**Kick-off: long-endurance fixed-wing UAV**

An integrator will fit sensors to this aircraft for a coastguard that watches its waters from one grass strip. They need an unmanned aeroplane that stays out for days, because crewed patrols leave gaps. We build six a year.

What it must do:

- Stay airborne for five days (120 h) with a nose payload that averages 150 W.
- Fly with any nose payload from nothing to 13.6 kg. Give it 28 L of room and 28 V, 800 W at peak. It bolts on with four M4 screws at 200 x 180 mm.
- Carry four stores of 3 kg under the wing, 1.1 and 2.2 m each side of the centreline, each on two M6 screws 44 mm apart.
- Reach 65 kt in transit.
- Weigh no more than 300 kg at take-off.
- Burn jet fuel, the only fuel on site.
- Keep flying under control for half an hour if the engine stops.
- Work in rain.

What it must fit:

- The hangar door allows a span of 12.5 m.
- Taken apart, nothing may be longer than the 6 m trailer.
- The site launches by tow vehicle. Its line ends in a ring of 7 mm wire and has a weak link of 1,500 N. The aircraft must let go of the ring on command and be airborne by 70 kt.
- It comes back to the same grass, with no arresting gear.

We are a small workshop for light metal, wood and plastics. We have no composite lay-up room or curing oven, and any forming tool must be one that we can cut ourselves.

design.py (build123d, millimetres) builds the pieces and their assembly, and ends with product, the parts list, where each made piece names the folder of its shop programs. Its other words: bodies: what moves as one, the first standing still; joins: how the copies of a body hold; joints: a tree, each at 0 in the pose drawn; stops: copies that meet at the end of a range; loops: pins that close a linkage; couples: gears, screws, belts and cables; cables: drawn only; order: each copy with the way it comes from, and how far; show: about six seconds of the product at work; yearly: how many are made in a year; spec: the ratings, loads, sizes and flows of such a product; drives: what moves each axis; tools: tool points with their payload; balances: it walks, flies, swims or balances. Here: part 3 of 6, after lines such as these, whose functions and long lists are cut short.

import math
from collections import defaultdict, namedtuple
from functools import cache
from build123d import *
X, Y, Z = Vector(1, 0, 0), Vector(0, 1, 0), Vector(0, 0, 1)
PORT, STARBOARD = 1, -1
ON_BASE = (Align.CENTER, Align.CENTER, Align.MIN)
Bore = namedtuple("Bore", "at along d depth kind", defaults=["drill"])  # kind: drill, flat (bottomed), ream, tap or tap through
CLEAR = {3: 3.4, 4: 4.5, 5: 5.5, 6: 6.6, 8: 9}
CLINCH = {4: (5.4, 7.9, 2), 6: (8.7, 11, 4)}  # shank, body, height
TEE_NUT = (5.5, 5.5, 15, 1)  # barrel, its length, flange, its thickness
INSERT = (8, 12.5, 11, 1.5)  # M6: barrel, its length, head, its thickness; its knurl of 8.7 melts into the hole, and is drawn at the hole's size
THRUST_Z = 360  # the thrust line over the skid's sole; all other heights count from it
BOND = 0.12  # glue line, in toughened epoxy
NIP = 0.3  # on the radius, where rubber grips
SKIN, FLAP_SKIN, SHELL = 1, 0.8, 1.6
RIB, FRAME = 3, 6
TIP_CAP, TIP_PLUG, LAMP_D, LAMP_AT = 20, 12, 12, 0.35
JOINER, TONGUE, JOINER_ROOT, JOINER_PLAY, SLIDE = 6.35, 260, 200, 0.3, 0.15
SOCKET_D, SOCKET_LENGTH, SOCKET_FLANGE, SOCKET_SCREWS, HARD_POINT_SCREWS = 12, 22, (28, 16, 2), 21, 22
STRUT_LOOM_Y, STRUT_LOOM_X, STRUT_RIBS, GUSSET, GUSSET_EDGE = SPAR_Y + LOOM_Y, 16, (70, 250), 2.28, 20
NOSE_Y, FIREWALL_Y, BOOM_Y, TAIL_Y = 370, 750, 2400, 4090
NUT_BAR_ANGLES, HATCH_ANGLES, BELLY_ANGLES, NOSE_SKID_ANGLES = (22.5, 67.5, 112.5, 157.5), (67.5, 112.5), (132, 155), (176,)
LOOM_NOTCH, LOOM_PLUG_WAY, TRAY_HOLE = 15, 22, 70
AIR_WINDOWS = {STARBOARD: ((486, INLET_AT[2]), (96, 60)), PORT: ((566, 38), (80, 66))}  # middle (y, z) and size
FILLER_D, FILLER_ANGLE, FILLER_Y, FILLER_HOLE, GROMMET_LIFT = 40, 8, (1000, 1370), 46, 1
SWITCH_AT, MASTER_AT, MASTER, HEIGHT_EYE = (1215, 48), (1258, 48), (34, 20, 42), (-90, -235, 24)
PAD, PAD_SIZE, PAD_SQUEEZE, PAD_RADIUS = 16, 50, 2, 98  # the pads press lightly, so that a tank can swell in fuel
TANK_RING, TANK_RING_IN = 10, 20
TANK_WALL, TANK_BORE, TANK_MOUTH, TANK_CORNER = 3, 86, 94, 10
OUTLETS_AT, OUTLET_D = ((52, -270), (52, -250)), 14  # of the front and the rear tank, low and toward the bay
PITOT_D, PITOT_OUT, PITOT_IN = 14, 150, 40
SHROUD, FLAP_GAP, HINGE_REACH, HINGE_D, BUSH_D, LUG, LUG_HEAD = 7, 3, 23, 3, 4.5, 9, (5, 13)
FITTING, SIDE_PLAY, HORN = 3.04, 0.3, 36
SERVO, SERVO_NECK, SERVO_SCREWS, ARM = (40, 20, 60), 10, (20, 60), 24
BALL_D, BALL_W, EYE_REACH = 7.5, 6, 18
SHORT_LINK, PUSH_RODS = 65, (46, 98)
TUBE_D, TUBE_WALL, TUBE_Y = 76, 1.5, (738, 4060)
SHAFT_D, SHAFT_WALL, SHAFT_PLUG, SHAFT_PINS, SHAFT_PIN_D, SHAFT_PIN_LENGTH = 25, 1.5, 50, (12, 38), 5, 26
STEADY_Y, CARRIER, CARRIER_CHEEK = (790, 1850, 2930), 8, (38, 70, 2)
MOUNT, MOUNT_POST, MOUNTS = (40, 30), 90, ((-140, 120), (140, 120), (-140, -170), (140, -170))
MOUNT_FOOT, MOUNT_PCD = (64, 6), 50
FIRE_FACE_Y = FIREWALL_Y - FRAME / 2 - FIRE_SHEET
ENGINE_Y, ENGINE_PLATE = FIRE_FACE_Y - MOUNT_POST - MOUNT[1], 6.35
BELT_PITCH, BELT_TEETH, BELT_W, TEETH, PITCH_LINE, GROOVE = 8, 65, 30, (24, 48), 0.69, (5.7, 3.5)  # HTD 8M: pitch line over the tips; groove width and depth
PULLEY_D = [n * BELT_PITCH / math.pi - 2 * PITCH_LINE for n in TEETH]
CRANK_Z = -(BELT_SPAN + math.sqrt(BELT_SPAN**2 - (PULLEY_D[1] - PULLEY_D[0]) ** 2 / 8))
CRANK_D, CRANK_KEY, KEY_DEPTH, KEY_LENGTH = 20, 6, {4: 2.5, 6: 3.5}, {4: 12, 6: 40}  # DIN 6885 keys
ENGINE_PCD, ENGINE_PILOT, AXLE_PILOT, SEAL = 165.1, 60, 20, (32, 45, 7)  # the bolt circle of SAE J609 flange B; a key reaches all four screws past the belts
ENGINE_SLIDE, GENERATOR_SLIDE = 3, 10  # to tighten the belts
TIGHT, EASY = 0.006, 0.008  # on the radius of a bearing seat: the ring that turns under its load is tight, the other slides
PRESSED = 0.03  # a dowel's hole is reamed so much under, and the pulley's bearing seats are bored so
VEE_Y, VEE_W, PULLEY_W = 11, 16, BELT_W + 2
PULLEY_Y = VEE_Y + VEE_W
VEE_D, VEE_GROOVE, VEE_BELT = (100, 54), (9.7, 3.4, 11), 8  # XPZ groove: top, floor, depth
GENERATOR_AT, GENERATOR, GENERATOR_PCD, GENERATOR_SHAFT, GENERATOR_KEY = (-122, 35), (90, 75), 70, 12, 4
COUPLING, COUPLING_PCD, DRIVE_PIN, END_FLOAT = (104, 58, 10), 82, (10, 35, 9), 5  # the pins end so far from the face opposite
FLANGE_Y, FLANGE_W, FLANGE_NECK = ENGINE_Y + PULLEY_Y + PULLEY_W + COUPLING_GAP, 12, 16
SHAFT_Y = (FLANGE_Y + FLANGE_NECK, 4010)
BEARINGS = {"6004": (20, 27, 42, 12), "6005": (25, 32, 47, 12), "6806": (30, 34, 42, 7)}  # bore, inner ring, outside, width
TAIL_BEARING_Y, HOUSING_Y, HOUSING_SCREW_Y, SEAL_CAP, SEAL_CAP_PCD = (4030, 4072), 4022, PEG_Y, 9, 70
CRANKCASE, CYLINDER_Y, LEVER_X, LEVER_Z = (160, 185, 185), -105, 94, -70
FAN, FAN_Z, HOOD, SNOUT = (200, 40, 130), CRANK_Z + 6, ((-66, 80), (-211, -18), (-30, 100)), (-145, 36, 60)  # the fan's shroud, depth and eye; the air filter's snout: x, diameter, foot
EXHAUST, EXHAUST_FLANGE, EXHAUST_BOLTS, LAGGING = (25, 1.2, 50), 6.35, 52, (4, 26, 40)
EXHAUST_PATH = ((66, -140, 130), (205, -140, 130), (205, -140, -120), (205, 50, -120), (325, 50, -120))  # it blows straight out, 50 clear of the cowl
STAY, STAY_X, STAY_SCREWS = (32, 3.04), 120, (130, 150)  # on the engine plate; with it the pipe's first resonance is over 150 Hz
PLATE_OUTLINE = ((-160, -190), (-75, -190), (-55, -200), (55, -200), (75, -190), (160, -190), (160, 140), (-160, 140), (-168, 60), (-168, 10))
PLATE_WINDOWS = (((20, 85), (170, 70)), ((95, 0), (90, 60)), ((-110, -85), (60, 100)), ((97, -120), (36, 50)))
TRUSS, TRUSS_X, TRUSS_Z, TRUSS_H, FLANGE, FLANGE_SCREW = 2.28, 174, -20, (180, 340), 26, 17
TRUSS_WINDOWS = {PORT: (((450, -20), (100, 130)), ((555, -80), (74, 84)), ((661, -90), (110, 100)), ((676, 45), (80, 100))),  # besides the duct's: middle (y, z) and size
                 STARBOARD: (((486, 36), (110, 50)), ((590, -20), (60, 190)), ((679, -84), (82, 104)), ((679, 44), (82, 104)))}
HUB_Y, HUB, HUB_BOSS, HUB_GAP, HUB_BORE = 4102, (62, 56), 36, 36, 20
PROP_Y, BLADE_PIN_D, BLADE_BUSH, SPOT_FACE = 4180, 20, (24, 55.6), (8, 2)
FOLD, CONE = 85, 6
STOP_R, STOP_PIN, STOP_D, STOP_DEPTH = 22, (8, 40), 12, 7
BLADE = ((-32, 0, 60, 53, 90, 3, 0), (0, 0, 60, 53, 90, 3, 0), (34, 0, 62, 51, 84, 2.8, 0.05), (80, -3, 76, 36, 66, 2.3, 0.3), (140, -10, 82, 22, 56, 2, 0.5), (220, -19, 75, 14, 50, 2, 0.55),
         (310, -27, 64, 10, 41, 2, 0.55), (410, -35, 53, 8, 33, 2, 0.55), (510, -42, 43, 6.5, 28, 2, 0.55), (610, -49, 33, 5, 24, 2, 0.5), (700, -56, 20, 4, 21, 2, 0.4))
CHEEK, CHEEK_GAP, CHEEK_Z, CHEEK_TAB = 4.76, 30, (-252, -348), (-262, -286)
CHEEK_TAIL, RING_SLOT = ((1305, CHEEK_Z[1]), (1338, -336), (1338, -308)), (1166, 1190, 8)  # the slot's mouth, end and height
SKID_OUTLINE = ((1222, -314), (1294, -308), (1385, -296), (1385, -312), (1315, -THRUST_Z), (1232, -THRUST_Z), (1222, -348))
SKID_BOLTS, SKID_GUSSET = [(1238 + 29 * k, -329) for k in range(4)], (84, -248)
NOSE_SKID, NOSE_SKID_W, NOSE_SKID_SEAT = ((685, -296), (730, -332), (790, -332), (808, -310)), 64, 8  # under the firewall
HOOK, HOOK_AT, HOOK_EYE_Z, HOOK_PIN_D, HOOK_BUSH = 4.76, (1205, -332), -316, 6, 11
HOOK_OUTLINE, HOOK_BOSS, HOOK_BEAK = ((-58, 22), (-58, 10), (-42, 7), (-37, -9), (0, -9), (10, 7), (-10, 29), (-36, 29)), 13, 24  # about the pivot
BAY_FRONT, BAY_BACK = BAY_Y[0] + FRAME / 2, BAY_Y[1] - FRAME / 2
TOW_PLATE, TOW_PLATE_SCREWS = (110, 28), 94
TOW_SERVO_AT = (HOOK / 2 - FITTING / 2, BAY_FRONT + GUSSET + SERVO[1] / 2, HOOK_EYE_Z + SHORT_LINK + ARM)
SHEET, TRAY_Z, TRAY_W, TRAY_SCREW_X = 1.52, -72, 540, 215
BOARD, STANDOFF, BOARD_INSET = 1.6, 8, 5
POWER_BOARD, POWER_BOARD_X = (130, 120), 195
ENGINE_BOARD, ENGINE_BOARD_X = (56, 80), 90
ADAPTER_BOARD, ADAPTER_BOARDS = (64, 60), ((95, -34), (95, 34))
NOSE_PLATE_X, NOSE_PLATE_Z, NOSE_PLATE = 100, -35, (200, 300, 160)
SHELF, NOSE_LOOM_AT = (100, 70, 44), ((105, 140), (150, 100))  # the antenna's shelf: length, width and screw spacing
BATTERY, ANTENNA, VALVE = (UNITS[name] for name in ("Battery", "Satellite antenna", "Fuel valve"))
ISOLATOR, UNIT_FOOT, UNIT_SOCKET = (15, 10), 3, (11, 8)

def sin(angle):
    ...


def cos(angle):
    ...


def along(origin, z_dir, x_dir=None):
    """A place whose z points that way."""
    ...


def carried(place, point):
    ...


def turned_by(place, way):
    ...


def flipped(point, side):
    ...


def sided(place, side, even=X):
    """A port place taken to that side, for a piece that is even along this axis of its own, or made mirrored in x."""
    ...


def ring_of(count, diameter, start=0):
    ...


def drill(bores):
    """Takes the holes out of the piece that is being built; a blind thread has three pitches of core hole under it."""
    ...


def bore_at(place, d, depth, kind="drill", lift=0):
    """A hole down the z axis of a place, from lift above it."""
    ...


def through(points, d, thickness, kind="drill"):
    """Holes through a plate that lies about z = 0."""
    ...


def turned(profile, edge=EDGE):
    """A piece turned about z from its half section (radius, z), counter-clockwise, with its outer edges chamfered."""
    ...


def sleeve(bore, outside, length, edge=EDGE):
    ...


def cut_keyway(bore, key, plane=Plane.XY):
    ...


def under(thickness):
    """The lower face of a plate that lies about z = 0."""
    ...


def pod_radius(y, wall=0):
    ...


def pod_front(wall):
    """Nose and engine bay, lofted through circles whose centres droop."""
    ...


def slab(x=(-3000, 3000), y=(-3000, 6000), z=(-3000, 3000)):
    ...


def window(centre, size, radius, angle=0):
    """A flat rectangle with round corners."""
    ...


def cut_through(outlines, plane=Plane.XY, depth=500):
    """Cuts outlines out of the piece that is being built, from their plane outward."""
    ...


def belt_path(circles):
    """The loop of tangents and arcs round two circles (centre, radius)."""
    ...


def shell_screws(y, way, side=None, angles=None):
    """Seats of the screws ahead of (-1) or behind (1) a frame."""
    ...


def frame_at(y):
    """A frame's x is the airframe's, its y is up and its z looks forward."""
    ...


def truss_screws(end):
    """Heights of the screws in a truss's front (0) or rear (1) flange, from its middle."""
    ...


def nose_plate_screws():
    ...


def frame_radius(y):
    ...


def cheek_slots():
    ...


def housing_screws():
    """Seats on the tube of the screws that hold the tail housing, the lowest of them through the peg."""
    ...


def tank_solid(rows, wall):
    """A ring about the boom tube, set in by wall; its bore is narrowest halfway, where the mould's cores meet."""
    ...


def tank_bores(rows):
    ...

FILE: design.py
def make_tank(rows):
    with BuildPart() as tank:
        add(tank_solid(rows, 0))
        add(tank_solid(rows, TANK_WALL), mode=Mode.SUBTRACT)
        drill(tank_bores(rows))
    return tank.part


def make_flat_ring(bore, outside, thickness):
    with BuildPart() as ring:
        with BuildSketch(under(thickness)):
            Circle(outside / 2)
            Circle(bore / 2, mode=Mode.SUBTRACT)
        extrude(amount=thickness)
    return ring.part


def make_tank_ring():
    """Carries a tank's mouth on the boom tube."""
    return make_flat_ring(TUBE_D - 2 * NIP, TANK_MOUTH, TANK_RING)


def make_tank_pad():
    with BuildPart() as pad:
        with BuildSketch(under(PAD)):
            RectangleRounded(PAD_SIZE, PAD_SIZE, 5)
        extrude(amount=PAD)
    return pad.part


# ---------------------------------------------------------------- Skid and tow release: x is aft and y is up in their own frames


def make_skid_gusset(y):
    """Spreads the load of the cheeks' tabs over a bay frame, and passes the tow's pull and the skid's drag to a keel."""
    (width, top), slots = SKID_GUSSET, cheek_slots()
    with BuildPart() as gusset:
        with BuildSketch(under(GUSSET)):
            Circle(frame_radius(y) - 1)
            with Locations((0, top)):
                RectangleRounded(width, 200, 8, align=(Align.CENTER, Align.MAX), mode=Mode.INTERSECT)
            add(slots, mode=Mode.SUBTRACT)
        extrude(amount=GUSSET)
    return gusset.part


def make_tow_servo_plate():
    """Comes out of the bay with its servo."""
    with BuildPart() as plate:
        with BuildSketch(under(GUSSET)):
            RectangleRounded(*TOW_PLATE, 5)
            for spacing, d in ((TOW_PLATE_SCREWS, 4), (SERVO_SCREWS[1] - SERVO_SCREWS[0], 3)):
                with GridLocations(spacing, 0, 2, 1):
                    Circle(CLEAR[d] / 2, mode=Mode.SUBTRACT)
        extrude(amount=GUSSET)
    return plate.part


def cheek_bores():
    """For the fuel valve."""
    return through([(VALVE.at[0], VALVE.at[1] + way * VALVE.screws / 2) for way in (-1, 1)], 4, CHEEK, "tap through")


def make_cheek():
    (top, bottom), (tab_top, tab_bottom), (mouth, end, height) = CHEEK_Z, CHEEK_TAB, RING_SLOT
    front, back, line = BAY_FRONT + GUSSET + 2 * BOND, BAY_BACK - GUSSET - 2 * BOND, HOOK_AT[1]
    with BuildPart() as cheek:
        with BuildSketch(under(CHEEK)):
            Polygon((front, top), (front, line + 16), (mouth, line + 8), (mouth, line - 10), (mouth + 8, bottom), *CHEEK_TAIL, (back, CHEEK_TAIL[-1][1]), (back, top), align=None)
            with Locations(((front + back) / 2, (tab_top + tab_bottom) / 2)):
                Rectangle(BAY_BACK - BAY_FRONT + 2 * FRAME, tab_top - tab_bottom)
            with Locations((mouth, line)):
                SlotOverall(2 * (end - mouth), height, mode=Mode.SUBTRACT)
            with Locations(*SKID_BOLTS):
                Circle(CLEAR[6] / 2, mode=Mode.SUBTRACT)
            with Locations(HOOK_AT):
                Circle(HOOK_PIN_D / 2 + 0.1, mode=Mode.SUBTRACT)
        extrude(amount=CHEEK)
        drill(cheek_bores())
    return cheek.part


def skid_bores():
    return through(SKID_BOLTS, CLEAR[6], CHEEK_GAP)


def make_skid():
    """A shoe between the cheeks."""
    with BuildPart() as skid:
        with BuildSketch(under(CHEEK_GAP)) as side:
            Polygon(*SKID_OUTLINE, align=None)
            fillet([corner for corner in side.vertices() if corner.Y < -340], 8)
        extrude(amount=CHEEK_GAP)
        drill(skid_bores())
    return skid.part


def nose_skid_screws():
    return [seat * Pos(Z=NOSE_SKID_SEAT) for way in (-1, 1) for seat in shell_screws(FIREWALL_Y, way, None, NOSE_SKID_ANGLES)]


def make_nose_skid():
    """A shoe that wears, drawn where it stands. The loaded aircraft rests and slides on it and the skid, with its belly 20 over the ground."""
    with BuildPart() as shoe:
        with BuildSketch(Plane.YZ) as side:
            Polygon(*NOSE_SKID, align=None)
            fillet(side.vertices().group_by(Axis.Y)[0], 30)
        extrude(amount=NOSE_SKID_W / 2, both=True)
        add(pod_front(-SLIDE), mode=Mode.SUBTRACT)
        drill([bore for seat in nose_skid_screws() for bore in (bore_at(seat, 8, 0, "flat", 25), bore_at(seat, CLEAR[4], NOSE_SKID_SEAT + 1))])
    return shoe.part


def make_tow_hook():
    """Its beak drops through the ring. The beak's face is an arc about the pivot, so the pull doesn't turn it."""
    with BuildPart() as hook:
        with BuildSketch(under(HOOK)) as side:
            Polygon(*HOOK_OUTLINE, align=None)
            fillet(side.vertices(), 3)
            Circle(HOOK_BOSS)
            SlotArc(Edge.make_circle((HOOK_BOSS + HOOK_BEAK) / 2, start_angle=172, end_angle=270), HOOK_BEAK - HOOK_BOSS, mode=Mode.SUBTRACT)
            Circle(HOOK_BUSH / 2 + 0.1, mode=Mode.SUBTRACT)
            with Locations((TOW_SERVO_AT[1] - HOOK_AT[0], HOOK_EYE_Z - HOOK_AT[1])):
                Circle(HINGE_D / 2 + 0.05, mode=Mode.SUBTRACT)
        extrude(amount=HOOK)
    return hook.part


def make_hook_spacer():
    """Two of them meet in the hook's eye."""
    bore, shoulder = HOOK_PIN_D / 2 + 0.1, HOOK / 2 + 0.2
    return turned([(bore, 0), (HOOK_BUSH / 2, 0), (HOOK_BUSH / 2, shoulder), (9, shoulder), (9, CHEEK_GAP / 2), (bore, CHEEK_GAP / 2)], 0.3)


# ---------------------------------------------------------------- Bent sheet inside the pod

Folded = namedtuple("Folded", "outline thickness flanges holes")  # flanges: (x of the outer face, width, places of its screws across)


def board_holes(size, centre=(0, 0)):
    columns = (-1, 0, 1) if size == POWER_BOARD else (-1, 1)
    return [(centre[0] + i * (size[0] / 2 - BOARD_INSET), centre[1] + j * (size[1] / 2 - BOARD_INSET)) for i in columns for j in (-1, 1)]


def truss_sheet(side):
    """Ties the nose frame to the firewall beside the engine; x is aft from the nose frame, and y is up on the port side."""
    length, bend = FIRE_FACE_Y - NOSE_Y - FRAME / 2, 2 * TRUSS
    front, back, (middle, duct) = TRUSS_H[0] / 2, TRUSS_H[1] / 2, AIR_WINDOWS[side]
    with BuildSketch() as outline:
        Polygon(*((x, way * y) for way in (-1, 1) for x, y in ((bend, front), (20, front), (length - 20, back), (length - bend, back))[::-way]), align=None)
        for (y, z), size in ((middle, [width + 12 for width in duct]), *TRUSS_WINDOWS[side]):
            with Locations((y - NOSE_Y - FRAME / 2, side * (z - TRUSS_Z))):
                RectangleRounded(*size, 16, mode=Mode.SUBTRACT)
    return Folded(outline.face(), TRUSS, [(x, TRUSS_H[end], truss_screws(end)) for end, x in enumerate((0, length))], [])


def shelf_sheet():
    """Holds the antenna level under the top of the nose cone; x is aft from the nose frame, y is to port and z is down."""
    (length, width, spacing), middle = SHELF, ANTENNA.at[0] - NOSE_Y + FRAME / 2
    with BuildSketch() as outline:
        with Locations((-2 * SHEET, 0)):
            Rectangle(length - 2 * SHEET, width, align=(Align.MAX, Align.CENTER))
        fillet(outline.vertices().group_by(Axis.X)[0], 8)
    return Folded(outline.face(), SHEET, [(0, width, (-spacing / 2, spacing / 2))], [(middle + way * ANTENNA.screws / 2, 0, CLINCH[4][0]) for way in (-1, 1)])


def tray_sheet():
    """Spans the bay; x is aft from its middle, y is to port and z is down."""
    length = BAY_BACK - BAY_FRONT
    holes = [(x, y, 4.2) for size, at in ((POWER_BOARD, POWER_BOARD_X), (ENGINE_BOARD, ENGINE_BOARD_X)) for y, x in board_holes(size, (at, 0))]
    holes += [(0, BATTERY.at[0] + way * BATTERY.screws / 2, CLINCH[4][0]) for way in (-1, 1)] + [(0, 0, TRAY_HOLE)]
    with BuildSketch() as outline:
        Rectangle(length - 4 * SHEET, TRAY_W)
    return Folded(outline.face(), SHEET, [(way * length / 2, TRAY_W, (-TRAY_SCREW_X, TRAY_SCREW_X)) for way in (-1, 1)], holes)


def nose_plate_sheet():
    """Stands ahead of the nose frame, beside the payload; x is aft from the frame, y is up and z is to port."""
    length, back, front = NOSE_PLATE
    holes = [(x, y, 4.2) for reach_, z in ADAPTER_BOARDS for x, y in board_holes(ADAPTER_BOARD, (-reach_, z))]
    with BuildSketch() as outline:
        Polygon(*((x, way * y) for way in (-1, 1) for x, y in ((-length, front / 2), (-20, back / 2), (-2 * SHEET, back / 2))[::-way]), align=None)
        fillet(outline.vertices().group_by(Axis.X)[0], 12)
    return Folded(outline.face(), SHEET, [(0, back, nose_plate_screws())], holes)


def make_folded(sheet):
    """A sheet that lies on z = 0, with flanges bent up at its ends to a radius of one thickness."""
    outer = 2 * sheet.thickness
    with BuildPart() as part:
        extrude(sheet.outline, amount=sheet.thickness, dir=Z)
        for x, width, screws in sheet.flanges:
            way = math.copysign(1, x - sheet.outline.center().X)
            with BuildSketch(Plane.XZ.offset(-width / 2)):
                with Locations((x - way * outer, outer)):
                    Circle(outer)
                    Circle(sheet.thickness, mode=Mode.SUBTRACT)
                with Locations((x - way * outer / 2, outer / 2)):
                    Rectangle(outer, outer, mode=Mode.INTERSECT)
                with Locations((x - way * sheet.thickness / 2, (outer + FLANGE) / 2)):
                    Rectangle(sheet.thickness, FLANGE - outer)
            extrude(amount=width)
            drill([Bore((x, y, FLANGE_SCREW), X * -way, CLEAR[4], outer) for y in screws])
        drill([Bore((x, y, sheet.thickness), -Z, d, outer) for x, y, d in sheet.holes])
    return part.part


def make_board(size):
    with BuildPart() as board:
        with BuildSketch():
            RectangleRounded(*size, 3)
            with Locations(board_holes(size)):
                Circle(1.6, mode=Mode.SUBTRACT)
        extrude(amount=BOARD)
    return board.part


# ---------------------------------------------------------------- Engine mounting and belts. Turned pieces have their z aft

ENGINE_AT = Pos(Y=ENGINE_Y)
CRANK_AT, GENERATOR_AXIS = (along((x, ENGINE_Y, z), Y, X) for x, z in ((0, CRANK_Z), GENERATOR_AT))
AXLE_AT = along((0, ENGINE_Y, 0), Y, X)


def engine_screws():
    return [(x, CRANK_Z + z) for x, z in ring_of(4, ENGINE_PCD, 45)]


def generator_screws():
    return [(GENERATOR_AT[0] + x, GENERATOR_AT[1] + z) for x, z in ring_of(4, GENERATOR_PCD, 45)]


def engine_plate_bores():
    return through([(x, EXHAUST_PATH[-1][2]) for x in STAY_SCREWS], 6, ENGINE_PLATE, "tap through")

def make_engine_plate():
    """Its x is the airframe's and its y is up. Engine and generator slide in slots to tighten their belts."""
    slant = math.degrees(math.atan2(GENERATOR_AT[1] - CRANK_Z, GENERATOR_AT[0]))
    with BuildPart() as plate:
        with BuildSketch(under(ENGINE_PLATE)) as face:
            Polygon(*PLATE_OUTLINE, align=None)
            fillet(face.vertices(), 16)
            with Locations(*MOUNTS):
                Circle(CLEAR[8] / 2, mode=Mode.SUBTRACT)
            with Locations(engine_screws()):
                SlotCenterToCenter(ENGINE_SLIDE, CLEAR[8], rotation=90, mode=Mode.SUBTRACT)
            with Locations((0, CRANK_Z)):
                SlotCenterToCenter(ENGINE_SLIDE, ENGINE_PILOT + 0.2, rotation=90, mode=Mode.SUBTRACT)
            Circle(AXLE_PILOT / 2 + 0.1, mode=Mode.SUBTRACT)
            with Locations(generator_screws()):
                SlotCenterToCenter(GENERATOR_SLIDE, CLEAR[6], rotation=slant, mode=Mode.SUBTRACT)
            with Locations(GENERATOR_AT):
                SlotCenterToCenter(GENERATOR_SLIDE, 24, rotation=slant, mode=Mode.SUBTRACT)
            with Locations([(LEVER_X + x, LEVER_Z) for x in SERVO_SCREWS]):
                Circle(CLEAR[3] / 2, mode=Mode.SUBTRACT)
            for centre, size in PLATE_WINDOWS:
                with Locations(centre):
                    RectangleRounded(*size, 14, mode=Mode.SUBTRACT)
        extrude(amount=ENGINE_PLATE)
        drill(engine_plate_bores())
    return plate.part


def mount_screws(at=(0, 0)):
    return [(at[0] + x, at[1] + z) for x, z in ring_of(3, MOUNT_PCD)]


def mount_post_bores():
    return [Bore((0, 0, MOUNT_POST), -Z, 8, 20, "tap"), *(Bore((x, y, MOUNT_FOOT[1]), -Z, CLEAR[6], MOUNT_FOOT[1] + 2) for x, y in mount_screws())]


def make_mount_post():
    """Its foot and a backing disc clamp the firewall between them; the screws are reached from the engine bay."""
    (foot, height), post = MOUNT_FOOT, MOUNT[0] / 2 - 4
    with BuildPart() as part:
        add(turned([(0, 0), (foot / 2, 0), (foot / 2, height), (post + 2, height), (post, height + 2), (post, MOUNT_POST), (0, MOUNT_POST)]))
        drill(mount_post_bores())
    return part.part


def make_mount_backing():
    with BuildPart() as disc:
        with BuildSketch(under(GUSSET)):
            Circle(MOUNT_FOOT[0] / 2 + 3)
            with Locations(mount_screws()):
                Circle(CLINCH[6][0] / 2, mode=Mode.SUBTRACT)
        extrude(amount=GUSSET)
    return disc.part


def make_exhaust(d, wall, first, last):
    """A tube along the exhaust's path, short of its ends by first and last; drawn about the engine's origin."""
    start, *corners, end = map(Vector, EXHAUST_PATH)
    with BuildPart() as pipe:
        with BuildLine():
            FilletPolyline(start + X * first, *corners, end - (end - corners[-1]).normalized() * last, radius=EXHAUST[2])
        with BuildSketch(Plane(start + X * first, z_dir=X)):
            Circle(d / 2)
            Circle(d / 2 - wall, mode=Mode.SUBTRACT)
        sweep()
    return pipe.part


def make_exhaust_pipe():
    """It starts in its flange."""
    return make_exhaust(*EXHAUST[:2], 2, 0)


def stay_at():
    """On the pipe's axis, against the engine plate's front; in the engine's frame."""
    x, _, z = EXHAUST_PATH[2]
    return Pos(x, 0, z) * frame_at(-ENGINE_PLATE - STAY[1] / 2)


def make_exhaust_stay():
    """Welded to the pipe; its slots take up the pipe's tolerance."""
    (height, thickness), axis = STAY, EXHAUST_PATH[2][0]
    with BuildPart() as stay:
        with BuildSketch(under(thickness)):
            with Locations((STAY_X - axis, 0)):
                RectangleRounded(axis - STAY_X - 2, height, 2, align=(Align.MIN, Align.CENTER))
            Circle(EXHAUST[0] / 2 + 0.1, mode=Mode.SUBTRACT)
            with Locations([(x - axis, 0) for x in STAY_SCREWS]):
                SlotCenterToCenter(3, CLEAR[6], mode=Mode.SUBTRACT)
        extrude(amount=thickness)
    return stay.part


def make_lagging():
    """Wound on the pipe, from behind the flange's screws to the cowl, and past the stay."""
    thickness, first, last = LAGGING
    with BuildPart() as lagging:
        add(make_exhaust(EXHAUST[0] + 2 * thickness, thickness - 0.05, first, last))
        with Locations(stay_at()):
            Box(STAY[0], STAY[0] + 8, STAY[1] + 2, align=(Align.MAX, Align.CENTER, Align.CENTER), mode=Mode.SUBTRACT)
    return lagging.part


def make_exhaust_flange():
    with BuildPart() as flange:
        with BuildSketch(under(EXHAUST_FLANGE)):
            SlotCenterToCenter(EXHAUST_BOLTS, 22)
            Circle(EXHAUST[0] / 2 + 8)
            Circle(EXHAUST[0] / 2 + 0.1, mode=Mode.SUBTRACT)
            with GridLocations(EXHAUST_BOLTS, 0, 2, 1):
                Circle(CLEAR[6] / 2, mode=Mode.SUBTRACT)
        extrude(amount=EXHAUST_FLANGE)
    return flange.part


def make_vee_pulley(d, bore, key):
    top, floor, depth = VEE_GROOVE
    groove = [(d / 2, (VEE_W - top) / 2), (d / 2 - depth, (VEE_W - floor) / 2), (d / 2 - depth, (VEE_W + floor) / 2), (d / 2, (VEE_W + top) / 2)]
    with BuildPart() as pulley:
        add(turned([(bore / 2 + 0.015, 0), (d / 2, 0), *groove, (d / 2, VEE_W), (bore / 2 + 0.015, VEE_W)]))
        cut_keyway(bore, key)
    return pulley.part


def tooth_gaps(index):
    """The grooves of the crank's (0) or the shaft's (1) HTD pulley."""
    width, depth = GROOVE
    with BuildSketch() as gaps:
        with PolarLocations(PULLEY_D[index] / 2 - depth + width, TEETH[index]):
            SlotOverall(2 * width, width)
    return gaps.faces()


def make_crank_pulley():
    with BuildPart() as pulley:
        add(sleeve(CRANK_D + 0.03, PULLEY_D[0], PULLEY_W))
        cut_through(tooth_gaps(0))
        cut_keyway(CRANK_D, CRANK_KEY)
    return pulley.part


def make_belt_guide():
    return make_flat_ring(CLEAR[8], PULLEY_D[0] + 10, FITTING)


def drive_pin_bores(z, way, start):
    return [Bore((x, y, z), way, DRIVE_PIN[0] - PRESSED, DRIVE_PIN[2], "flat") for x, y in ring_of(3, COUPLING_PCD, start)]


def shaft_pulley_blank():
    """A rib between the two bearings holds it both ways."""
    _, _, outside, width = BEARINGS["6004"]
    seat, rib = (outside - PRESSED) / 2, outside / 2 - 3
    return turned([(seat, 0), (PULLEY_D[1] / 2, 0), (PULLEY_D[1] / 2, PULLEY_W), (seat, PULLEY_W), (seat, PULLEY_W - width), (rib, PULLEY_W - width), (rib, width), (seat, width)])


def make_pulley_spacer():
    """Between the inner rings; its collar keeps it near the middle of the pulley's rib."""
    bore, ring, outside, width = BEARINGS["6004"]
    inside, land, collar, length = bore / 2 + 0.1, ring / 2 - 0.5, outside / 2 - 3.3, PULLEY_W - 2 * width
    return turned([(inside, 0), (land, 0), (land, 1.5), (collar, 1.5), (collar, length - 1.5), (land, length - 1.5), (land, length), (inside, length)])


def make_shaft_pulley():
    """Runs on two bearings on the axle; z = 0 is the front of its teeth."""
    with BuildPart() as pulley:
        add(shaft_pulley_blank())
        cut_through(tooth_gaps(1))
        drill(drive_pin_bores(PULLEY_W, -Z, 0))
    return pulley.part


def axle_bores():
    return [Bore((0, 0, 0.5 - ENGINE_PLATE), Z, 8, 18, "tap"), Bore((0, 0, PULLEY_Y + PULLEY_W - 0.5), -Z, 8, 20, "tap")]


def make_axle():
    """Its pilot stands in the engine plate, whose aft face is z = 0."""
    bore, ring, _, _ = BEARINGS["6004"]
    front, back = 0.5 - ENGINE_PLATE, PULLEY_Y + PULLEY_W - 0.5
    steps = [(AXLE_PILOT / 2, front), (AXLE_PILOT / 2, 0), (20, 0), (20, 15), (ring / 2 - 0.5, 21), (ring / 2 - 0.5, PULLEY_Y), (bore / 2 - EASY, PULLEY_Y), (bore / 2 - EASY, back)]
    with BuildPart() as axle:
        add(turned([(0, front), *steps, (0, back)]))
        drill(axle_bores())
    return axle.part


def make_coupling_disc():
    """Two of them, of 70 Shore A, and the long shaft keep the first resonance at about 11 Hz; the engine fires at 15 Hz when it idles (1800 rpm), and at 22 to 30 Hz in flight."""
    with BuildPart() as disc:
        with BuildSketch(under(COUPLING[2])):
            Circle(COUPLING[0] / 2)
            Circle(COUPLING[1] / 2, mode=Mode.SUBTRACT)
            with PolarLocations(COUPLING_PCD / 2, 6):
                Circle(DRIVE_PIN[0] / 2 - NIP, mode=Mode.SUBTRACT)
        extrude(amount=COUPLING[2])
    return disc.part


# ---------------------------------------------------------------- Shaft and tail bearings, whose z is aft, and propeller


def cross_pins(end, way):
    """Two pins at right angles through a plug of the shaft, from the tube's end."""
    return [Bore(out * (SHAFT_D / 2) + Z * (end + way * z), -out, SHAFT_PIN_D, SHAFT_D + 2, "ream") for z, out in zip(SHAFT_PINS, (X, Y))]


def make_shaft_flange():
    plug, end = SHAFT_D / 2 - SHAFT_WALL - 0.05, FLANGE_NECK + SHAFT_PLUG
    with BuildPart() as flange:
        add(turned([(0, 0), (COUPLING_PCD / 2 + 10, 0), (COUPLING_PCD / 2 + 10, FLANGE_W), (SHAFT_D / 2, FLANGE_W), (SHAFT_D / 2, FLANGE_NECK), (plug, FLANGE_NECK), (plug, end), (0, end)]))
        drill(drive_pin_bores(0, Z, 60) + cross_pins(FLANGE_NECK, 1))
    return flange.part


def shaft_bores():
    return cross_pins(0, 1) + cross_pins(SHAFT_Y[1] - SHAFT_Y[0], -1)


def make_shaft():
    with BuildPart() as shaft:
        with BuildSketch():
            Circle(SHAFT_D / 2)
            Circle(SHAFT_D / 2 - SHAFT_WALL, mode=Mode.SUBTRACT)
        extrude(amount=SHAFT_Y[1] - SHAFT_Y[0])
        drill(shaft_bores())
    return shaft.part


def hub_key():
    """Middle and length of the hub's key, from the tube's end."""
    return HUB_Y + HUB_BOSS / 2 - SHAFT_Y[1], HUB_BOSS - 8


def hub_thread():
    return HUB_Y + HUB_BOSS + 3 - SHAFT_Y[1], HUB_Y + HUB_BOSS + 26 - SHAFT_Y[1]


def make_propeller_shaft():
    """z = 0 is the tube's end."""
    plug, (bore, ring, _, _) = SHAFT_D / 2 - SHAFT_WALL - 0.05, BEARINGS["6005"]
    collar, seat, (start, end) = TAIL_BEARING_Y[0] - SHAFT_Y[1], HUB_Y - 1 - SHAFT_Y[1], hub_thread()
    steps = [(plug, -SHAFT_PLUG), (plug, 0), (ring / 2 - 0.5, 0), (ring / 2 - 0.5, collar), (bore / 2 + TIGHT, collar), (bore / 2 + TIGHT, seat), (HUB_BORE / 2 - 0.015, seat),
             (HUB_BORE / 2 - 0.015, start - 4), (6.5, start - 4), (6.5, start - 1.5), (8, start), (8, end - 1.2), (6.8, end)]
    with BuildPart() as shaft:
        add(turned([(0, -SHAFT_PLUG), *steps, (0, end)]))
        with BuildSketch(Plane.YZ.offset(HUB_BORE / 2 - KEY_DEPTH[CRANK_KEY])):
            with Locations((0, hub_key()[0])):
                SlotOverall(hub_key()[1], CRANK_KEY, rotation=90)
        extrude(amount=CRANK_KEY, mode=Mode.SUBTRACT)
        drill(cross_pins(0, -1))
    return shaft.part


def make_steady_sleeve():
    """Bonded on the shaft; the bearing's seat starts at z = 0."""
    bore, ring, _, width = BEARINGS["6806"]
    inside = SHAFT_D / 2 + 0.05
    return turned([(inside, -8), (ring / 2 - 0.5, -8), (ring / 2 - 0.5, 0), (bore / 2 + TIGHT, 0), (bore / 2 + TIGHT, width + 8), (inside, width + 8)])


def make_bearing_carrier():
    return make_flat_ring(BEARINGS["6806"][2] + 0.1, TUBE_D - 2 * (TUBE_WALL - NIP), CARRIER)


def make_carrier_cheek():
    """One on each side of a carrier keeps its bearing in."""
    return make_flat_ring(*CARRIER_CHEEK)


def housing_at():
    return along((0, HOUSING_Y, 0), Y, X)


def housing_bores():
    radial = [bore_at(housing_at().inverse() * seat, 6, 16, "tap through") for seat in housing_screws()]
    return radial + [Bore((x, y, TAIL_Y - HOUSING_Y), -Z, 4, 10, "tap") for x, y in ring_of(4, SEAL_CAP_PCD, 45)]


def make_tail_housing():
    outside, spigot, rim = BEARINGS["6005"][2] / 2, TUBE_D / 2 - TUBE_WALL - 0.18, round(pod_radius(TAIL_Y, SHELL + BOND), 1)
    seat, shoulder, end = (y - HOUSING_Y for y in (TAIL_BEARING_Y[0], TUBE_Y[1], TAIL_Y))
    with BuildPart() as housing:
        add(turned([(outside - 3, 0), (spigot, 0), (spigot, shoulder), (TUBE_D / 2, shoulder), (TUBE_D / 2, end - 15), (rim, end - 15), (rim, end), (outside + EASY, end), (outside + EASY, seat), (outside - 3, seat)]))
        drill(housing_bores())
    return housing.part


def make_bearing_spacer(outer):
    """Between the tail bearings' outer or inner rings."""
    bore, ring, outside, width = BEARINGS["6005"]
    return sleeve(*((outside - 6, outside - 0.1) if outer else (bore + 0.1, ring - 1)), TAIL_BEARING_Y[1] - TAIL_BEARING_Y[0] - width)


def make_seal_sleeve():
    bore, _, _, width = BEARINGS["6005"]
    return sleeve(bore + 0.1, SEAL[0], HUB_Y - TAIL_BEARING_Y[1] - width)


def seal_cap_bores():
    return [Bore((x, y, SEAL_CAP), -Z, CLEAR[4], SEAL_CAP + 2) for x, y in ring_of(4, SEAL_CAP_PCD, 45)]


def make_seal_cap():
    """z = 0 is the boom's end; the spigot clamps the bearings' outer rings."""
    outside, width = BEARINGS["6005"][2] / 2, BEARINGS["6005"][3]
    spigot, rim, floor = TAIL_BEARING_Y[1] + width - TAIL_Y, round(pod_radius(TAIL_Y), 1), SEAL_CAP - SEAL[2]
    with BuildPart() as cap:
        add(turned([(outside - 3, spigot), (outside - 0.05, spigot), (outside - 0.05, 0), (rim, 0), (rim, SEAL_CAP - 4), (rim - 4, SEAL_CAP), (SEAL[1] / 2, SEAL_CAP), (SEAL[1] / 2, floor), (outside - 3, floor)]))
        drill(seal_cap_bores())
    return cap.part


def stop_slot():
    """The arc in which the upper blade's stop pin runs, about the blade pin; it is even about the shaft's axis."""
    with BuildSketch() as slot:
        SlotArc(Edge.make_circle(STOP_R, start_angle=270 - (FOLD + CONE) / 2, end_angle=270 + (FOLD + CONE) / 2), STOP_D + 0.04)
    return slot.face()


def pin_screws():
    """Seats of the two screws that go through the hub's cheeks into the blade pin."""
    return [along((0, HUB[0] / 2 - SPOT_FACE[1], way * (HUB[1] + HUB_GAP) / 4), Y) for way in (-1, 1)]


def hub_bores():
    return [bore for seat in pin_screws() for bore in (bore_at(seat, SPOT_FACE[0], 0, "flat", SPOT_FACE[1]), bore_at(seat, CLEAR[4], (HUB[0] - BLADE_PIN_D) / 2))]


def make_hub():
    """A fork about the blade pin, which is its z axis; y is aft."""
    (width, height), front = HUB, HUB_Y - PROP_Y
    with BuildPart() as hub:
        with BuildSketch(under(height)):
            Rectangle(width, -front, align=(Align.CENTER, Align.MAX))
            Circle(width / 2)
            Circle(BLADE_PIN_D / 2, mode=Mode.SUBTRACT)
        extrude(amount=height)
        with Locations((0, front + HUB_BOSS, 0)):
            Box(2 * width, 100, HUB_GAP, align=(Align.CENTER, Align.MIN, Align.CENTER), mode=Mode.SUBTRACT)
        for plane in (Plane.XY, Plane.XY.rotated((0, 180, 0))):
            cut_through([stop_slot()], plane.offset(height / 2 - STOP_DEPTH), STOP_DEPTH)
        drill([Bore((0, front, 0), Y, HUB_BORE, HUB_BOSS + 1, "ream"), *hub_bores()])
        cut_keyway(HUB_BORE, CRANK_KEY, Plane((0, front + HUB_BOSS - 200, 0), X, Y))
    return hub.part


def blade_pin_length():
    return HUB[1] + 2 * BLADE_BUSH[1] + 0.8


def blade_pin_bores():
    ends = [Bore((0, 0, way * blade_pin_length() / 2), -Z * way, 8, 20, "tap") for way in (-1, 1)]
    return ends + [Bore((0, BLADE_PIN_D / 2, seat.position.Z), -Y, 4, 13, "tap") for seat in pin_screws()]


def make_blade_pin():
    """It slides through the hub, where two screws centre it, and comes out for the shaft's nut; the blades swing on its ends."""
    half, radius = blade_pin_length() / 2, BLADE_PIN_D / 2 - 0.02
    with BuildPart() as pin:
        add(turned([(0, -half), (radius, -half), (radius, half), (0, half)], 0.8))
        drill(blade_pin_bores())
    return pin.part


def make_pin_cap():
    return turned([(CLEAR[8] / 2, 0), (17, 0), (17, 2), (14, 5), (CLEAR[8] / 2, 5)], 0)


def make_blade_bush():
    return sleeve(BLADE_PIN_D, BLADE_BUSH[0] - 0.1, BLADE_BUSH[1])


def blade_section(row, count=24):
    """One section: a superellipse that thins toward a blunt trailing edge, set at its pitch."""
    radius, across, chord, thickness, pitch, fullness, taper = row
    points = []
    for k in range(1, count):
        u, v = cos(360 * k / count), sin(360 * k / count)
        u, v = (value / (abs(u) ** fullness + abs(v) ** fullness) ** (1 / fullness) for value in (u, v))
        u, v = u * chord / 2, v * thickness / 2 * (1 - taper * u) / (1 + taper**2 / 2)
        points.append(Vector(radius, u * sin(pitch) - v * cos(pitch), across + u * cos(pitch) + v * sin(pitch)))
    return Wire([Edge.make_spline(points, parameters=list(range(count - 1))), Edge.make_line(points[-1], points[0])])


def stop_pin_xy():
    angle = 270 - (FOLD - CONE) / 2
    return STOP_R * cos(angle), STOP_R * sin(angle)


def blade_bores():
    half = BLADE[0][3] / 2
    return [Bore((0, 0, half), -Z, BLADE_BUSH[0], 2 * half + 2, "flat"), Bore((*stop_pin_xy(), -half - 1), Z, STOP_PIN[0] + 0.1, STOP_PIN[1] - STOP_DEPTH + 0.5, "flat")]


def blade_body():
    return Solid.make_loft([blade_section(row) for row in BLADE])


def make_blade():
    """x runs out along the blade from its pin, y is aft. It turns with the engine, anticlockwise from behind."""
    with BuildPart() as blade:
        add(blade_body())
        drill(blade_bores())
    return blade.part


# ---------------------------------------------------------------- Standard parts

HEADS = {"ISO4762": {4: (7, 4), 6: (10, 6), 8: (13, 8)}, "ISO7380": {3: (5.7, 1.65), 4: (7.6, 2.2), 6: (10.5, 3.3), 8: (14, 4.4)}, "TAPPING": {2.9: (5.5, 2.4)}}
NUTS = {3: (5.5, 2.4, 4), 6: (10, 5.2, 7), 12: (18, 6, 6), 16: (24, 14.8, 19.6)}  # across flats, height of the hexagon, height in all


def make_screw(kind, d, length):
    across, height = HEADS[kind][d]
    crown = [(across / 2, height)] if kind == "ISO4762" else [(across / 2, height * 0.2), (across * 0.38, height * 0.7), (across * 0.22, height)]
    with BuildPart() as screw:
        add(turned([(0, -length), (d / 2, -length), (d / 2, 0), (across / 2, 0), *crown, (0, height)], 0))
        with BuildSketch(Plane.XY.offset(height)):
            RegularPolygon(d * (0.38 if kind == "ISO4762" else 0.3), 6, major_radius=False)
        extrude(amount=-height * 0.55, mode=Mode.SUBTRACT)
    return screw.part


def make_nut(d):
    flats, hexagon, height = NUTS[d]
    with BuildPart() as nut:
        with BuildSketch():
            RegularPolygon(flats / 2, 6, major_radius=False)
        extrude(amount=hexagon)
        Cylinder(flats * 0.46, height, align=ON_BASE)
        Hole(d / 2)
    return nut.part


def make_ring(bore, outside, height):
    """A washer, standoff, seal or bearing ring that stands on z = 0."""
    return sleeve(bore, outside, height, 0)


def make_dowel(d, length):
    return turned([(0, 0), (d / 2, 0), (d / 2, length), (0, length)], d / 10)


def make_spring_pin():
    """As it sits in its hole."""
    with BuildPart() as pin:
        add(sleeve(SHAFT_PIN_D - 2, SHAFT_PIN_D + 0.04, SHAFT_PIN_LENGTH))
        Box(SHAFT_PIN_D, 0.4, 2 * SHAFT_PIN_LENGTH, align=(Align.MIN, Align.CENTER, Align.CENTER), mode=Mode.SUBTRACT)
    return pin.part


def make_rod(d, length):
    return turned([(0, -length), (d / 2, -length), (d / 2, 0), (0, 0)], 0)


def make_clinch_nut(d):
    shank, body, height = CLINCH[d]
    return turned([(d / 2, -0.9), (shank / 2, -0.9), (shank / 2, 0), (body / 2, 0), (body / 2, height), (d / 2, height)], 0)


def make_tee_nut():
    barrel, length, flange, thickness = TEE_NUT
    return turned([(2, -length), (barrel / 2, -length), (barrel / 2, 0), (flange / 2, 0), (flange / 2, thickness), (2, thickness)], 0)


def make_insert(d):
    barrel, length, head, thickness = INSERT
    return turned([(d / 2, -length), (barrel / 2, -length), (barrel / 2, 0), (head / 2, 0), (head / 2, thickness), (d / 2, thickness)], 0)


def make_bearing_ring(name, outer):
    bore, ring, outside, width = BEARINGS[name]
    return sleeve(ring + 0.1, outside, width) if outer else sleeve(bore, ring, width)


def make_key(size, length):
    """Lies along z, with its underside on x = 0."""
    with BuildPart() as key:
        with BuildSketch(Plane.YZ):
            SlotOverall(length, size, rotation=90)
        extrude(amount=size)
    return key.part




def make_bobbin(d, height, thread):
    """A rubber mount with a stud below and a tapped hole above."""
    stud, depth = 2 * thread, thread + 1
    return turned([(0, -stud), (thread / 2, -stud), (thread / 2, 0), (d / 2, 0), (d / 2, height), (thread / 2, height), (thread / 2, height - depth), (0, height - depth)], 0)


def make_servo_case():
    """z is the shaft, with the arm about z = 0; the face toward +y has two tapped holes."""
    width, depth, length = SERVO
    with BuildPart() as case:
        with BuildSketch(Plane.XY.offset(-SERVO_NECK)):
            RectangleRounded(width, depth, 3)
        extrude(amount=-length)
        with Locations((0, 0, -SERVO_NECK)):
            Cylinder(7, 2, align=ON_BASE)
            Cylinder(3.05, 8, mode=Mode.SUBTRACT)
        drill([Bore((0, depth / 2, -z), -Y, 3, 7) for z in SERVO_SCREWS])
    return case.part


def make_arm(shaft):
    """A servo's or the engine's output arm, toward +y, on a shaft of that length."""
    with BuildPart() as arm:
        with BuildSketch(under(FITTING)):
            make_face(belt_path((((0, 0), 6), ((0, ARM), 4))).edges())
            with Locations((0, ARM)):
                Circle(HINGE_D / 2 + 0.05, mode=Mode.SUBTRACT)
        extrude(amount=FITTING)
        Cylinder(3, shaft, align=(Align.CENTER, Align.CENTER, Align.MAX))
    return arm.part


def make_link_socket():
    """A ball link's eye about z, standing on z = 0 with its ball; the shank points to +x."""
    with BuildPart() as socket:
        with Locations((0, 0, BALL_W / 2)):
            Cylinder(4.8, BALL_W - 1.6)
            Box(8, 5, BALL_W - 1.6, align=(Align.MIN, Align.CENTER, Align.CENTER))
            with Locations(along((6, 0, 0), X)):
                Cylinder(2.6, EYE_REACH - 6, align=ON_BASE)
            Sphere(BALL_D / 2 + 0.03, mode=Mode.SUBTRACT)
        drill([Bore((EYE_REACH, 0, BALL_W / 2), -X, 3, 11)])
    return socket.part


def make_link_ball():
    with BuildPart() as ball:
        with Locations((0, 0, BALL_W / 2)):
            Sphere(BALL_D / 2)
            Cylinder(BALL_D, BALL_W, mode=Mode.INTERSECT)
            Cylinder(HINGE_D / 2 + 0.03, BALL_W, mode=Mode.SUBTRACT)
    return ball.part


def make_engine():
    """An air-cooled single-cylinder diesel; its origin is the engine plate's, on the thrust line."""
    width, length, height = CRANKCASE
    face, port, (outlet, spout) = -ENGINE_PLATE, EXHAUST_PATH[0], AIR_WINDOWS[PORT]
    with BuildPart() as engine:
        with BuildSketch(Plane.XZ.offset(-face)):
            with Locations((0, CRANK_Z)):
                RectangleRounded(width, height, 28)
        extrude(amount=length)
        with Locations(along((0, face - length, FAN_Z), -Y)):  # flywheel fan in its shroud
            Cylinder(FAN[0] / 2, FAN[1], align=ON_BASE)
        add(slab(*HOOD))  # it leads the fan's air through the fins
        add(slab(*((low + 2, high - 2) for low, high in HOOD[:2]), (CRANK_Z + height / 2, HOOD[2][1] - 2)), mode=Mode.SUBTRACT)
        cut_through([window((outlet[0] - ENGINE_Y, outlet[1]), [size - 4 for size in spout], 10)], Plane.YZ.offset(HOOD[0][1] - 2), 2)
        with Locations(along((0, face, CRANK_Z), Y)):
            Cylinder(ENGINE_PILOT / 2, ENGINE_PLATE - 1, align=ON_BASE)
        with Locations((0, CYLINDER_Y, CRANK_Z + height / 2)):
            Cylinder(42, 125, align=ON_BASE)
        with BuildSketch(*(Plane.XY.offset(z) for z in range(0, 96, 12))):  # fins
            with Locations((0, CYLINDER_Y)):
                RectangleRounded(124, 124, 24)
        extrude(amount=3)
        with BuildSketch(Plane.XY.offset(100)):  # head
            with Locations((0, CYLINDER_Y - 10)):
                RectangleRounded(2 * port[0], 140, 8)
        extrude(amount=58)
        with BuildSketch(Plane.XY.offset(158)):  # rocker cover
            with Locations((0, CYLINDER_Y)):
                RectangleRounded(84, 100, 18)
        extrude(amount=30, taper=8)
        with Locations(along((-port[0], port[1], port[2]), -X)):  # air filter
            Cylinder(36, -SNOUT[0] + 20 - port[0], align=ON_BASE)
        with Locations((SNOUT[0], port[1], SNOUT[2])):
            Cylinder(SNOUT[1] / 2, port[2] - SNOUT[2], align=ON_BASE)
        with Locations(along((-width / 2 - 26, face - length, CRANK_Z - 18), Y)):  # starter
            Cylinder(32, 130, align=ON_BASE)
        with Locations((width / 2, face - length + 30, CRANK_Z + 20)):  # injection pump
            Box(44, 40, 60)
        drill([Bore((x, face, z), -Y, 8, 18) for x, z in engine_screws()])
        drill([Bore((0, face - length - FAN[1], FAN_Z), Y, FAN[2], 30), Bore((SNOUT[0], port[1], SNOUT[2]), Z, SNOUT[1] - 4, 30)])
        drill([Bore((port[0], port[1] + way * EXHAUST_BOLTS / 2, port[2]), -X, 6, 14) for way in (-1, 1)] + [Bore(port, -X, EXHAUST[0] - 2 * EXHAUST[1], 30)])
        drill([Bore((0, 0, CRANK_Z), -Y, CRANK_D + 8.1, 31), Bore((width / 2, lever_y(), LEVER_Z), -X, 6.1, 10)])
    return engine.part


def lever_y():
    return -ENGINE_PLATE - SERVO[1] / 2 - SHORT_LINK


def make_output_shaft(d, key, end, thread):
    """The crank's or the generator's end, with its keyseat: z is aft from the engine plate."""
    with BuildPart() as shaft:
        add(turned([(0, -30), (d / 2 + 4, -30), (d / 2 + 4, VEE_Y), (d / 2, VEE_Y), (d / 2, end - 0.5), (0, end - 0.5)]))
        with Locations((d / 2 - KEY_DEPTH[key], 0, (VEE_Y + end) / 2)):
            add(make_key(key, KEY_LENGTH[key]), mode=Mode.SUBTRACT)
        drill([Bore((0, 0, end), -Z, thread, 20)])
    return shaft.part


def make_generator():
    d, length = GENERATOR
    with BuildPart() as case:
        add(turned([(0, -ENGINE_PLATE - length), (d / 2, -ENGINE_PLATE - length), (d / 2, -ENGINE_PLATE), (0, -ENGINE_PLATE)], 2))
        drill([Bore((x, y, -ENGINE_PLATE), -Z, 6, 14) for x, y in ring_of(4, GENERATOR_PCD, 45)] + [Bore((0, 0, 0), -Z, GENERATOR_SHAFT + 8.1, 30.5)])
    return case.part


def make_toothed_belt():
    """Drawn without its teeth, on the pulleys' tips; in the engine plate's frame."""
    inside, outside = (Face(belt_path((((0, CRANK_Z), PULLEY_D[0] / 2 + back), ((0, 0), PULLEY_D[1] / 2 + back)))) for back in (0, 2.6))
    with BuildPart() as belt:
        with BuildSketch(under(BELT_W)):
            add(outside)
            add(inside, mode=Mode.SUBTRACT)
        extrude(amount=BELT_W)
    return belt.part


def make_vee_belt():
    top, floor, depth = VEE_GROOVE
    path = belt_path((((0, CRANK_Z), VEE_D[0] / 2), (GENERATOR_AT, VEE_D[1] / 2)))
    run = path.edges().filter_by(GeomType.LINE)[0]
    inward = (path.center() - run @ 0.5).dot((run % 0.5).cross(Z))
    with BuildPart() as belt:
        with BuildSketch(Plane(run @ 0, Z, (run % 0) * math.copysign(1, inward))):
            Polygon((-top / 2, 0), (top / 2, 0), *((way * (top - (top - floor) * VEE_BELT / depth) / 2, VEE_BELT) for way in (1, -1)), align=None)
        sweep(path=path)
    return belt.part


def socket_at(unit, name):
    x, face = unit.sockets[name]
    return along(Vector(x, face.Y * unit.size[1] / 2, (1 + face.Z) * unit.size[2] / 2), face)


def make_unit(unit):
    """A boxed unit that stands on z = 0, with two screw wells and its sockets."""
    with BuildPart() as box:
        with BuildSketch():
            RectangleRounded(*unit.size[:2], 5)
        extrude(amount=unit.size[2])
        chamfer(box.edges().group_by(Axis.Z)[-1], 1.5)
        with Locations(Plane.XY.offset(unit.size[2])):
            with GridLocations(unit.screws, 0, 2, 1):
                CounterBoreHole(CLEAR[4] / 2, 4.5, unit.size[2] - UNIT_FOOT)
        with Locations([socket_at(unit, name) for name in unit.sockets]):
            Cylinder(UNIT_SOCKET[0] / 2, UNIT_SOCKET[1], align=ON_BASE)
    return box.part


def make_socket():
    """A payload socket that is wired on its leads' slack, pushed into a hard point and held by its flange."""
    length, width, thickness = SOCKET_FLANGE
    with BuildPart() as socket:
        with BuildSketch():
            SlotOverall(length, width)
            with GridLocations(SOCKET_SCREWS, 0, 2, 1):
                Circle(CLEAR[3] / 2, mode=Mode.SUBTRACT)
        extrude(amount=thickness)
        with Locations((0, 0, -SOCKET_LENGTH)):
            Cylinder(SOCKET_D / 2, SOCKET_LENGTH + thickness + 1, align=ON_BASE)
        with Locations((0, 0, -6)):
            Cylinder(4.5, 10, align=ON_BASE, mode=Mode.SUBTRACT)
    return socket.part


def make_stop_switch():
    return turned([(0, -26), (SOCKET_D / 2, -26), (SOCKET_D / 2, 0), (9, 0), (9, 2), (6, 2), (6, 4), (9, 4), (9, 8), (0, 8)])


def make_master_switch():
    """A push-pull breaker; its body lies inside the shell, and z = 0 is its shoulder."""
    with BuildPart() as switch:
        add(turned([(0, 0), (SOCKET_D / 2, 0), (SOCKET_D / 2, 10), (3, 10), (3, 12), (5, 12), (5, 16), (0, 16)], 0))
        Cylinder(9, 3, align=(Align.CENTER, Align.CENTER, Align.MAX))
        with Locations((0, 0, -3)):
            Box(*MASTER[:2], MASTER[2] - 3, align=(Align.CENTER, Align.CENTER, Align.MAX))
    return switch.part


def make_aerial():
    """A blade whose x is aft, on a threaded stud."""
    with BuildPart() as aerial:
        add(turned([(0, -9), (SOCKET_D / 2, -9), (SOCKET_D / 2, 0), (10, 0), (10, 2), (0, 2)]))
        with BuildSketch(Plane.XZ.offset(-1.5)):
            Polygon((-9, 2), (9, 2), (24, 20), (12, 20), align=None)
        extrude(amount=3)
    return aerial.part


def make_filler():
    """A flush neck that runs through the shell into the tank; its vented cap, its return tail and its level probe are drawn as one with it."""
    with BuildPart() as filler:
        add(turned([(FILLER_D / 2 - 2, -38), (FILLER_D / 2 - 1, -38), (FILLER_D / 2, -35), (FILLER_D / 2, 0), (FILLER_D / 2 + 6, 0), (FILLER_D / 2 + 6, 1), (FILLER_D / 2 + 2, 2), (0, 2), (0, -6), (FILLER_D / 2 - 2, -6)], 0))
        with Locations((0, 0, 2)):
            Box(24, 3, 5, mode=Mode.SUBTRACT)
    return filler.part


def make_filler_grommet():
    """A top hat, which slips into the tank; the filler's neck squeezes it by a fifth."""
    inside, outside = FILLER_D / 2 - 0.45, FILLER_HOLE / 2 + NIP
    return turned([(inside, -10), (outside, -10), (outside, 0), (outside + 3, 0), (outside + 3, 3), (inside, 3)], 0)


def make_tray_grommet():
    groove, bore, lip = TRAY_HOLE / 2 + NIP, TRAY_HOLE / 2 - 3, TRAY_HOLE / 2 + 3
    return turned([(bore, -2), (lip, -2), (lip, 0), (groove, 0), (groove, SHEET), (lip, SHEET), (lip, SHEET + 2), (bore, SHEET + 2)], 0)


def make_tank_outlet():
    return turned([(2, -6), (OUTLET_D / 2, -6), (OUTLET_D / 2, 0), (10, 0), (10, 4), (3.2, 4), (3.2, 30), (2, 30)], 0)


def make_plug(hole):
    """A mated pair that sits in a rib's loom hole, about z = 0."""
    return turned([(0, -10), (hole / 2 - 0.1, -10), (hole / 2 - 0.1, RIB / 2), (hole / 2 + 2, RIB / 2), (hole / 2 + 2, 17), (0, 17)])


def make_lamp():
    with BuildPart() as lamp:
        Cylinder(LAMP_D / 2, 22, align=(Align.CENTER, Align.CENTER, Align.MAX))
        fillet(lamp.edges().sort_by(Axis.Z)[-1], LAMP_D / 2 - 1)
    return lamp.part


def make_pitot():
    """z = 0 at the fin's leading edge, pointing forward."""
    radius = PITOT_D / 2
    return turned([(0, -PITOT_IN), (radius, -PITOT_IN), (radius, PITOT_OUT - 40), (4, PITOT_OUT - 25), (4, PITOT_OUT - 5), (1.5, PITOT_OUT), (1.5, PITOT_OUT - 8), (0, PITOT_OUT - 8)], 0)


# ---------------------------------------------------------------- Where each copy stands, what holds it, and the order of assembly

PLACES, BODIES = defaultdict(list), defaultdict(list, airframe=[])
JOINS, JOINTS, LOOPS, STOPS, DRIVES, ORDER, CABLES = [], [], [], [], [], [], []
HOME, OVER = Location(), Rot(X=180)
SERVO_TORQUE, SERVO_SPEED = (4, 7), 150  # N m rated and peak, degrees a second


def xyz(point):
    return [round(value, 4) for value in Vector(point)]

class Jig:
    """Pieces that are put together in order. Places and ways count in its frame, for port; it takes them to its side."""

    def __init__(self, name, at=HOME, side=PORT, body="airframe", steps=None):
        self.name, self.at, self.side, self.body, self.steps = name, at, side, body, [] if steps is None else steps

    def within(self, at=HOME, side=None):
        return Jig(self.name, self.at * at, side or self.side, self.body, self.steps)

    def aside(self, name, at=HOME, body=None):
        return Jig(name, self.at * at, self.side, body or self.body)

    def point(self, point):
        return xyz(flipped(carried(self.at, point), self.side) + Z * THRUST_Z)

    def way(self, way):
        return flipped(turned_by(self.at, way).normalized(), self.side)

    def step(self, copies, way, travel):
        """travel is a length, a list of straight moves outward, or the word for what has no way in."""
        if isinstance(travel, list):
            move = {"path": [xyz(self.way(leg) * leg.length) for leg in travel]}
        else:
            move = {"in_place": travel} if isinstance(travel, str) else {"from": xyz(self.way(way)), "travel": travel}
        self.steps.append({"put": copies, **(move if self.steps else {})})

    def copy(self, piece, place, even, body):
        PLACES[piece].append(Pos(Z=THRUST_Z) * sided(self.at * place, self.side, even))
        BODIES[body or self.body].append(f"{piece}-{len(PLACES[piece])}")
        return BODIES[body or self.body][-1]

    def put(self, piece, place=HOME, way=None, travel=80, even=X, body=None, **joins):
        """One copy; without a way it comes down its own z axis."""
        copy = self.copy(piece, place, even, body)
        self.step([copy], turned_by(place, Z) if way is None else way, travel)
        for kind, others in joins.items():
            join(kind, [copy], others)
        return copy

    def put_unit(self, parts, way, travel=80, even=X):
        """The parts of one bought unit: rows of piece, place and body."""
        copies = [self.copy(piece, place, even, body) for piece, place, body in parts]
        self.step(copies, way, travel)
        return copies

    def put_bearing(self, name, place, way, travel, inner, outer):
        return self.put_unit([(f"{name} bearing inner", place, inner), (f"{name} bearing outer", place, outer)], way, travel)

    def fit(self, group, way, travel):
        self.steps.append({"group": group.name, "steps": group.steps})
        self.step([f"@{group.name}"], way, travel)

    def axis(self, at, way):
        return {"at": self.point(at), "axis": xyz(self.way(way) * self.side)}

    def hinge(self, name, at, way, on="airframe", moves=None, **words):
        JOINTS.append({"name": name, "type": "hinge", "on": on, "moves": moves or name, **self.axis(at, way), **words})


def join(kind, copies, others):
    JOINS.extend([copy, other, kind] for copy in copies for other in others)


def drive(joint, parts, ratio):
    DRIVES.append({"joint": joint, "by": parts, "rated": SERVO_TORQUE[0] * ratio, "peak": SERVO_TORQUE[1] * ratio, "speed": SERVO_SPEED / ratio})
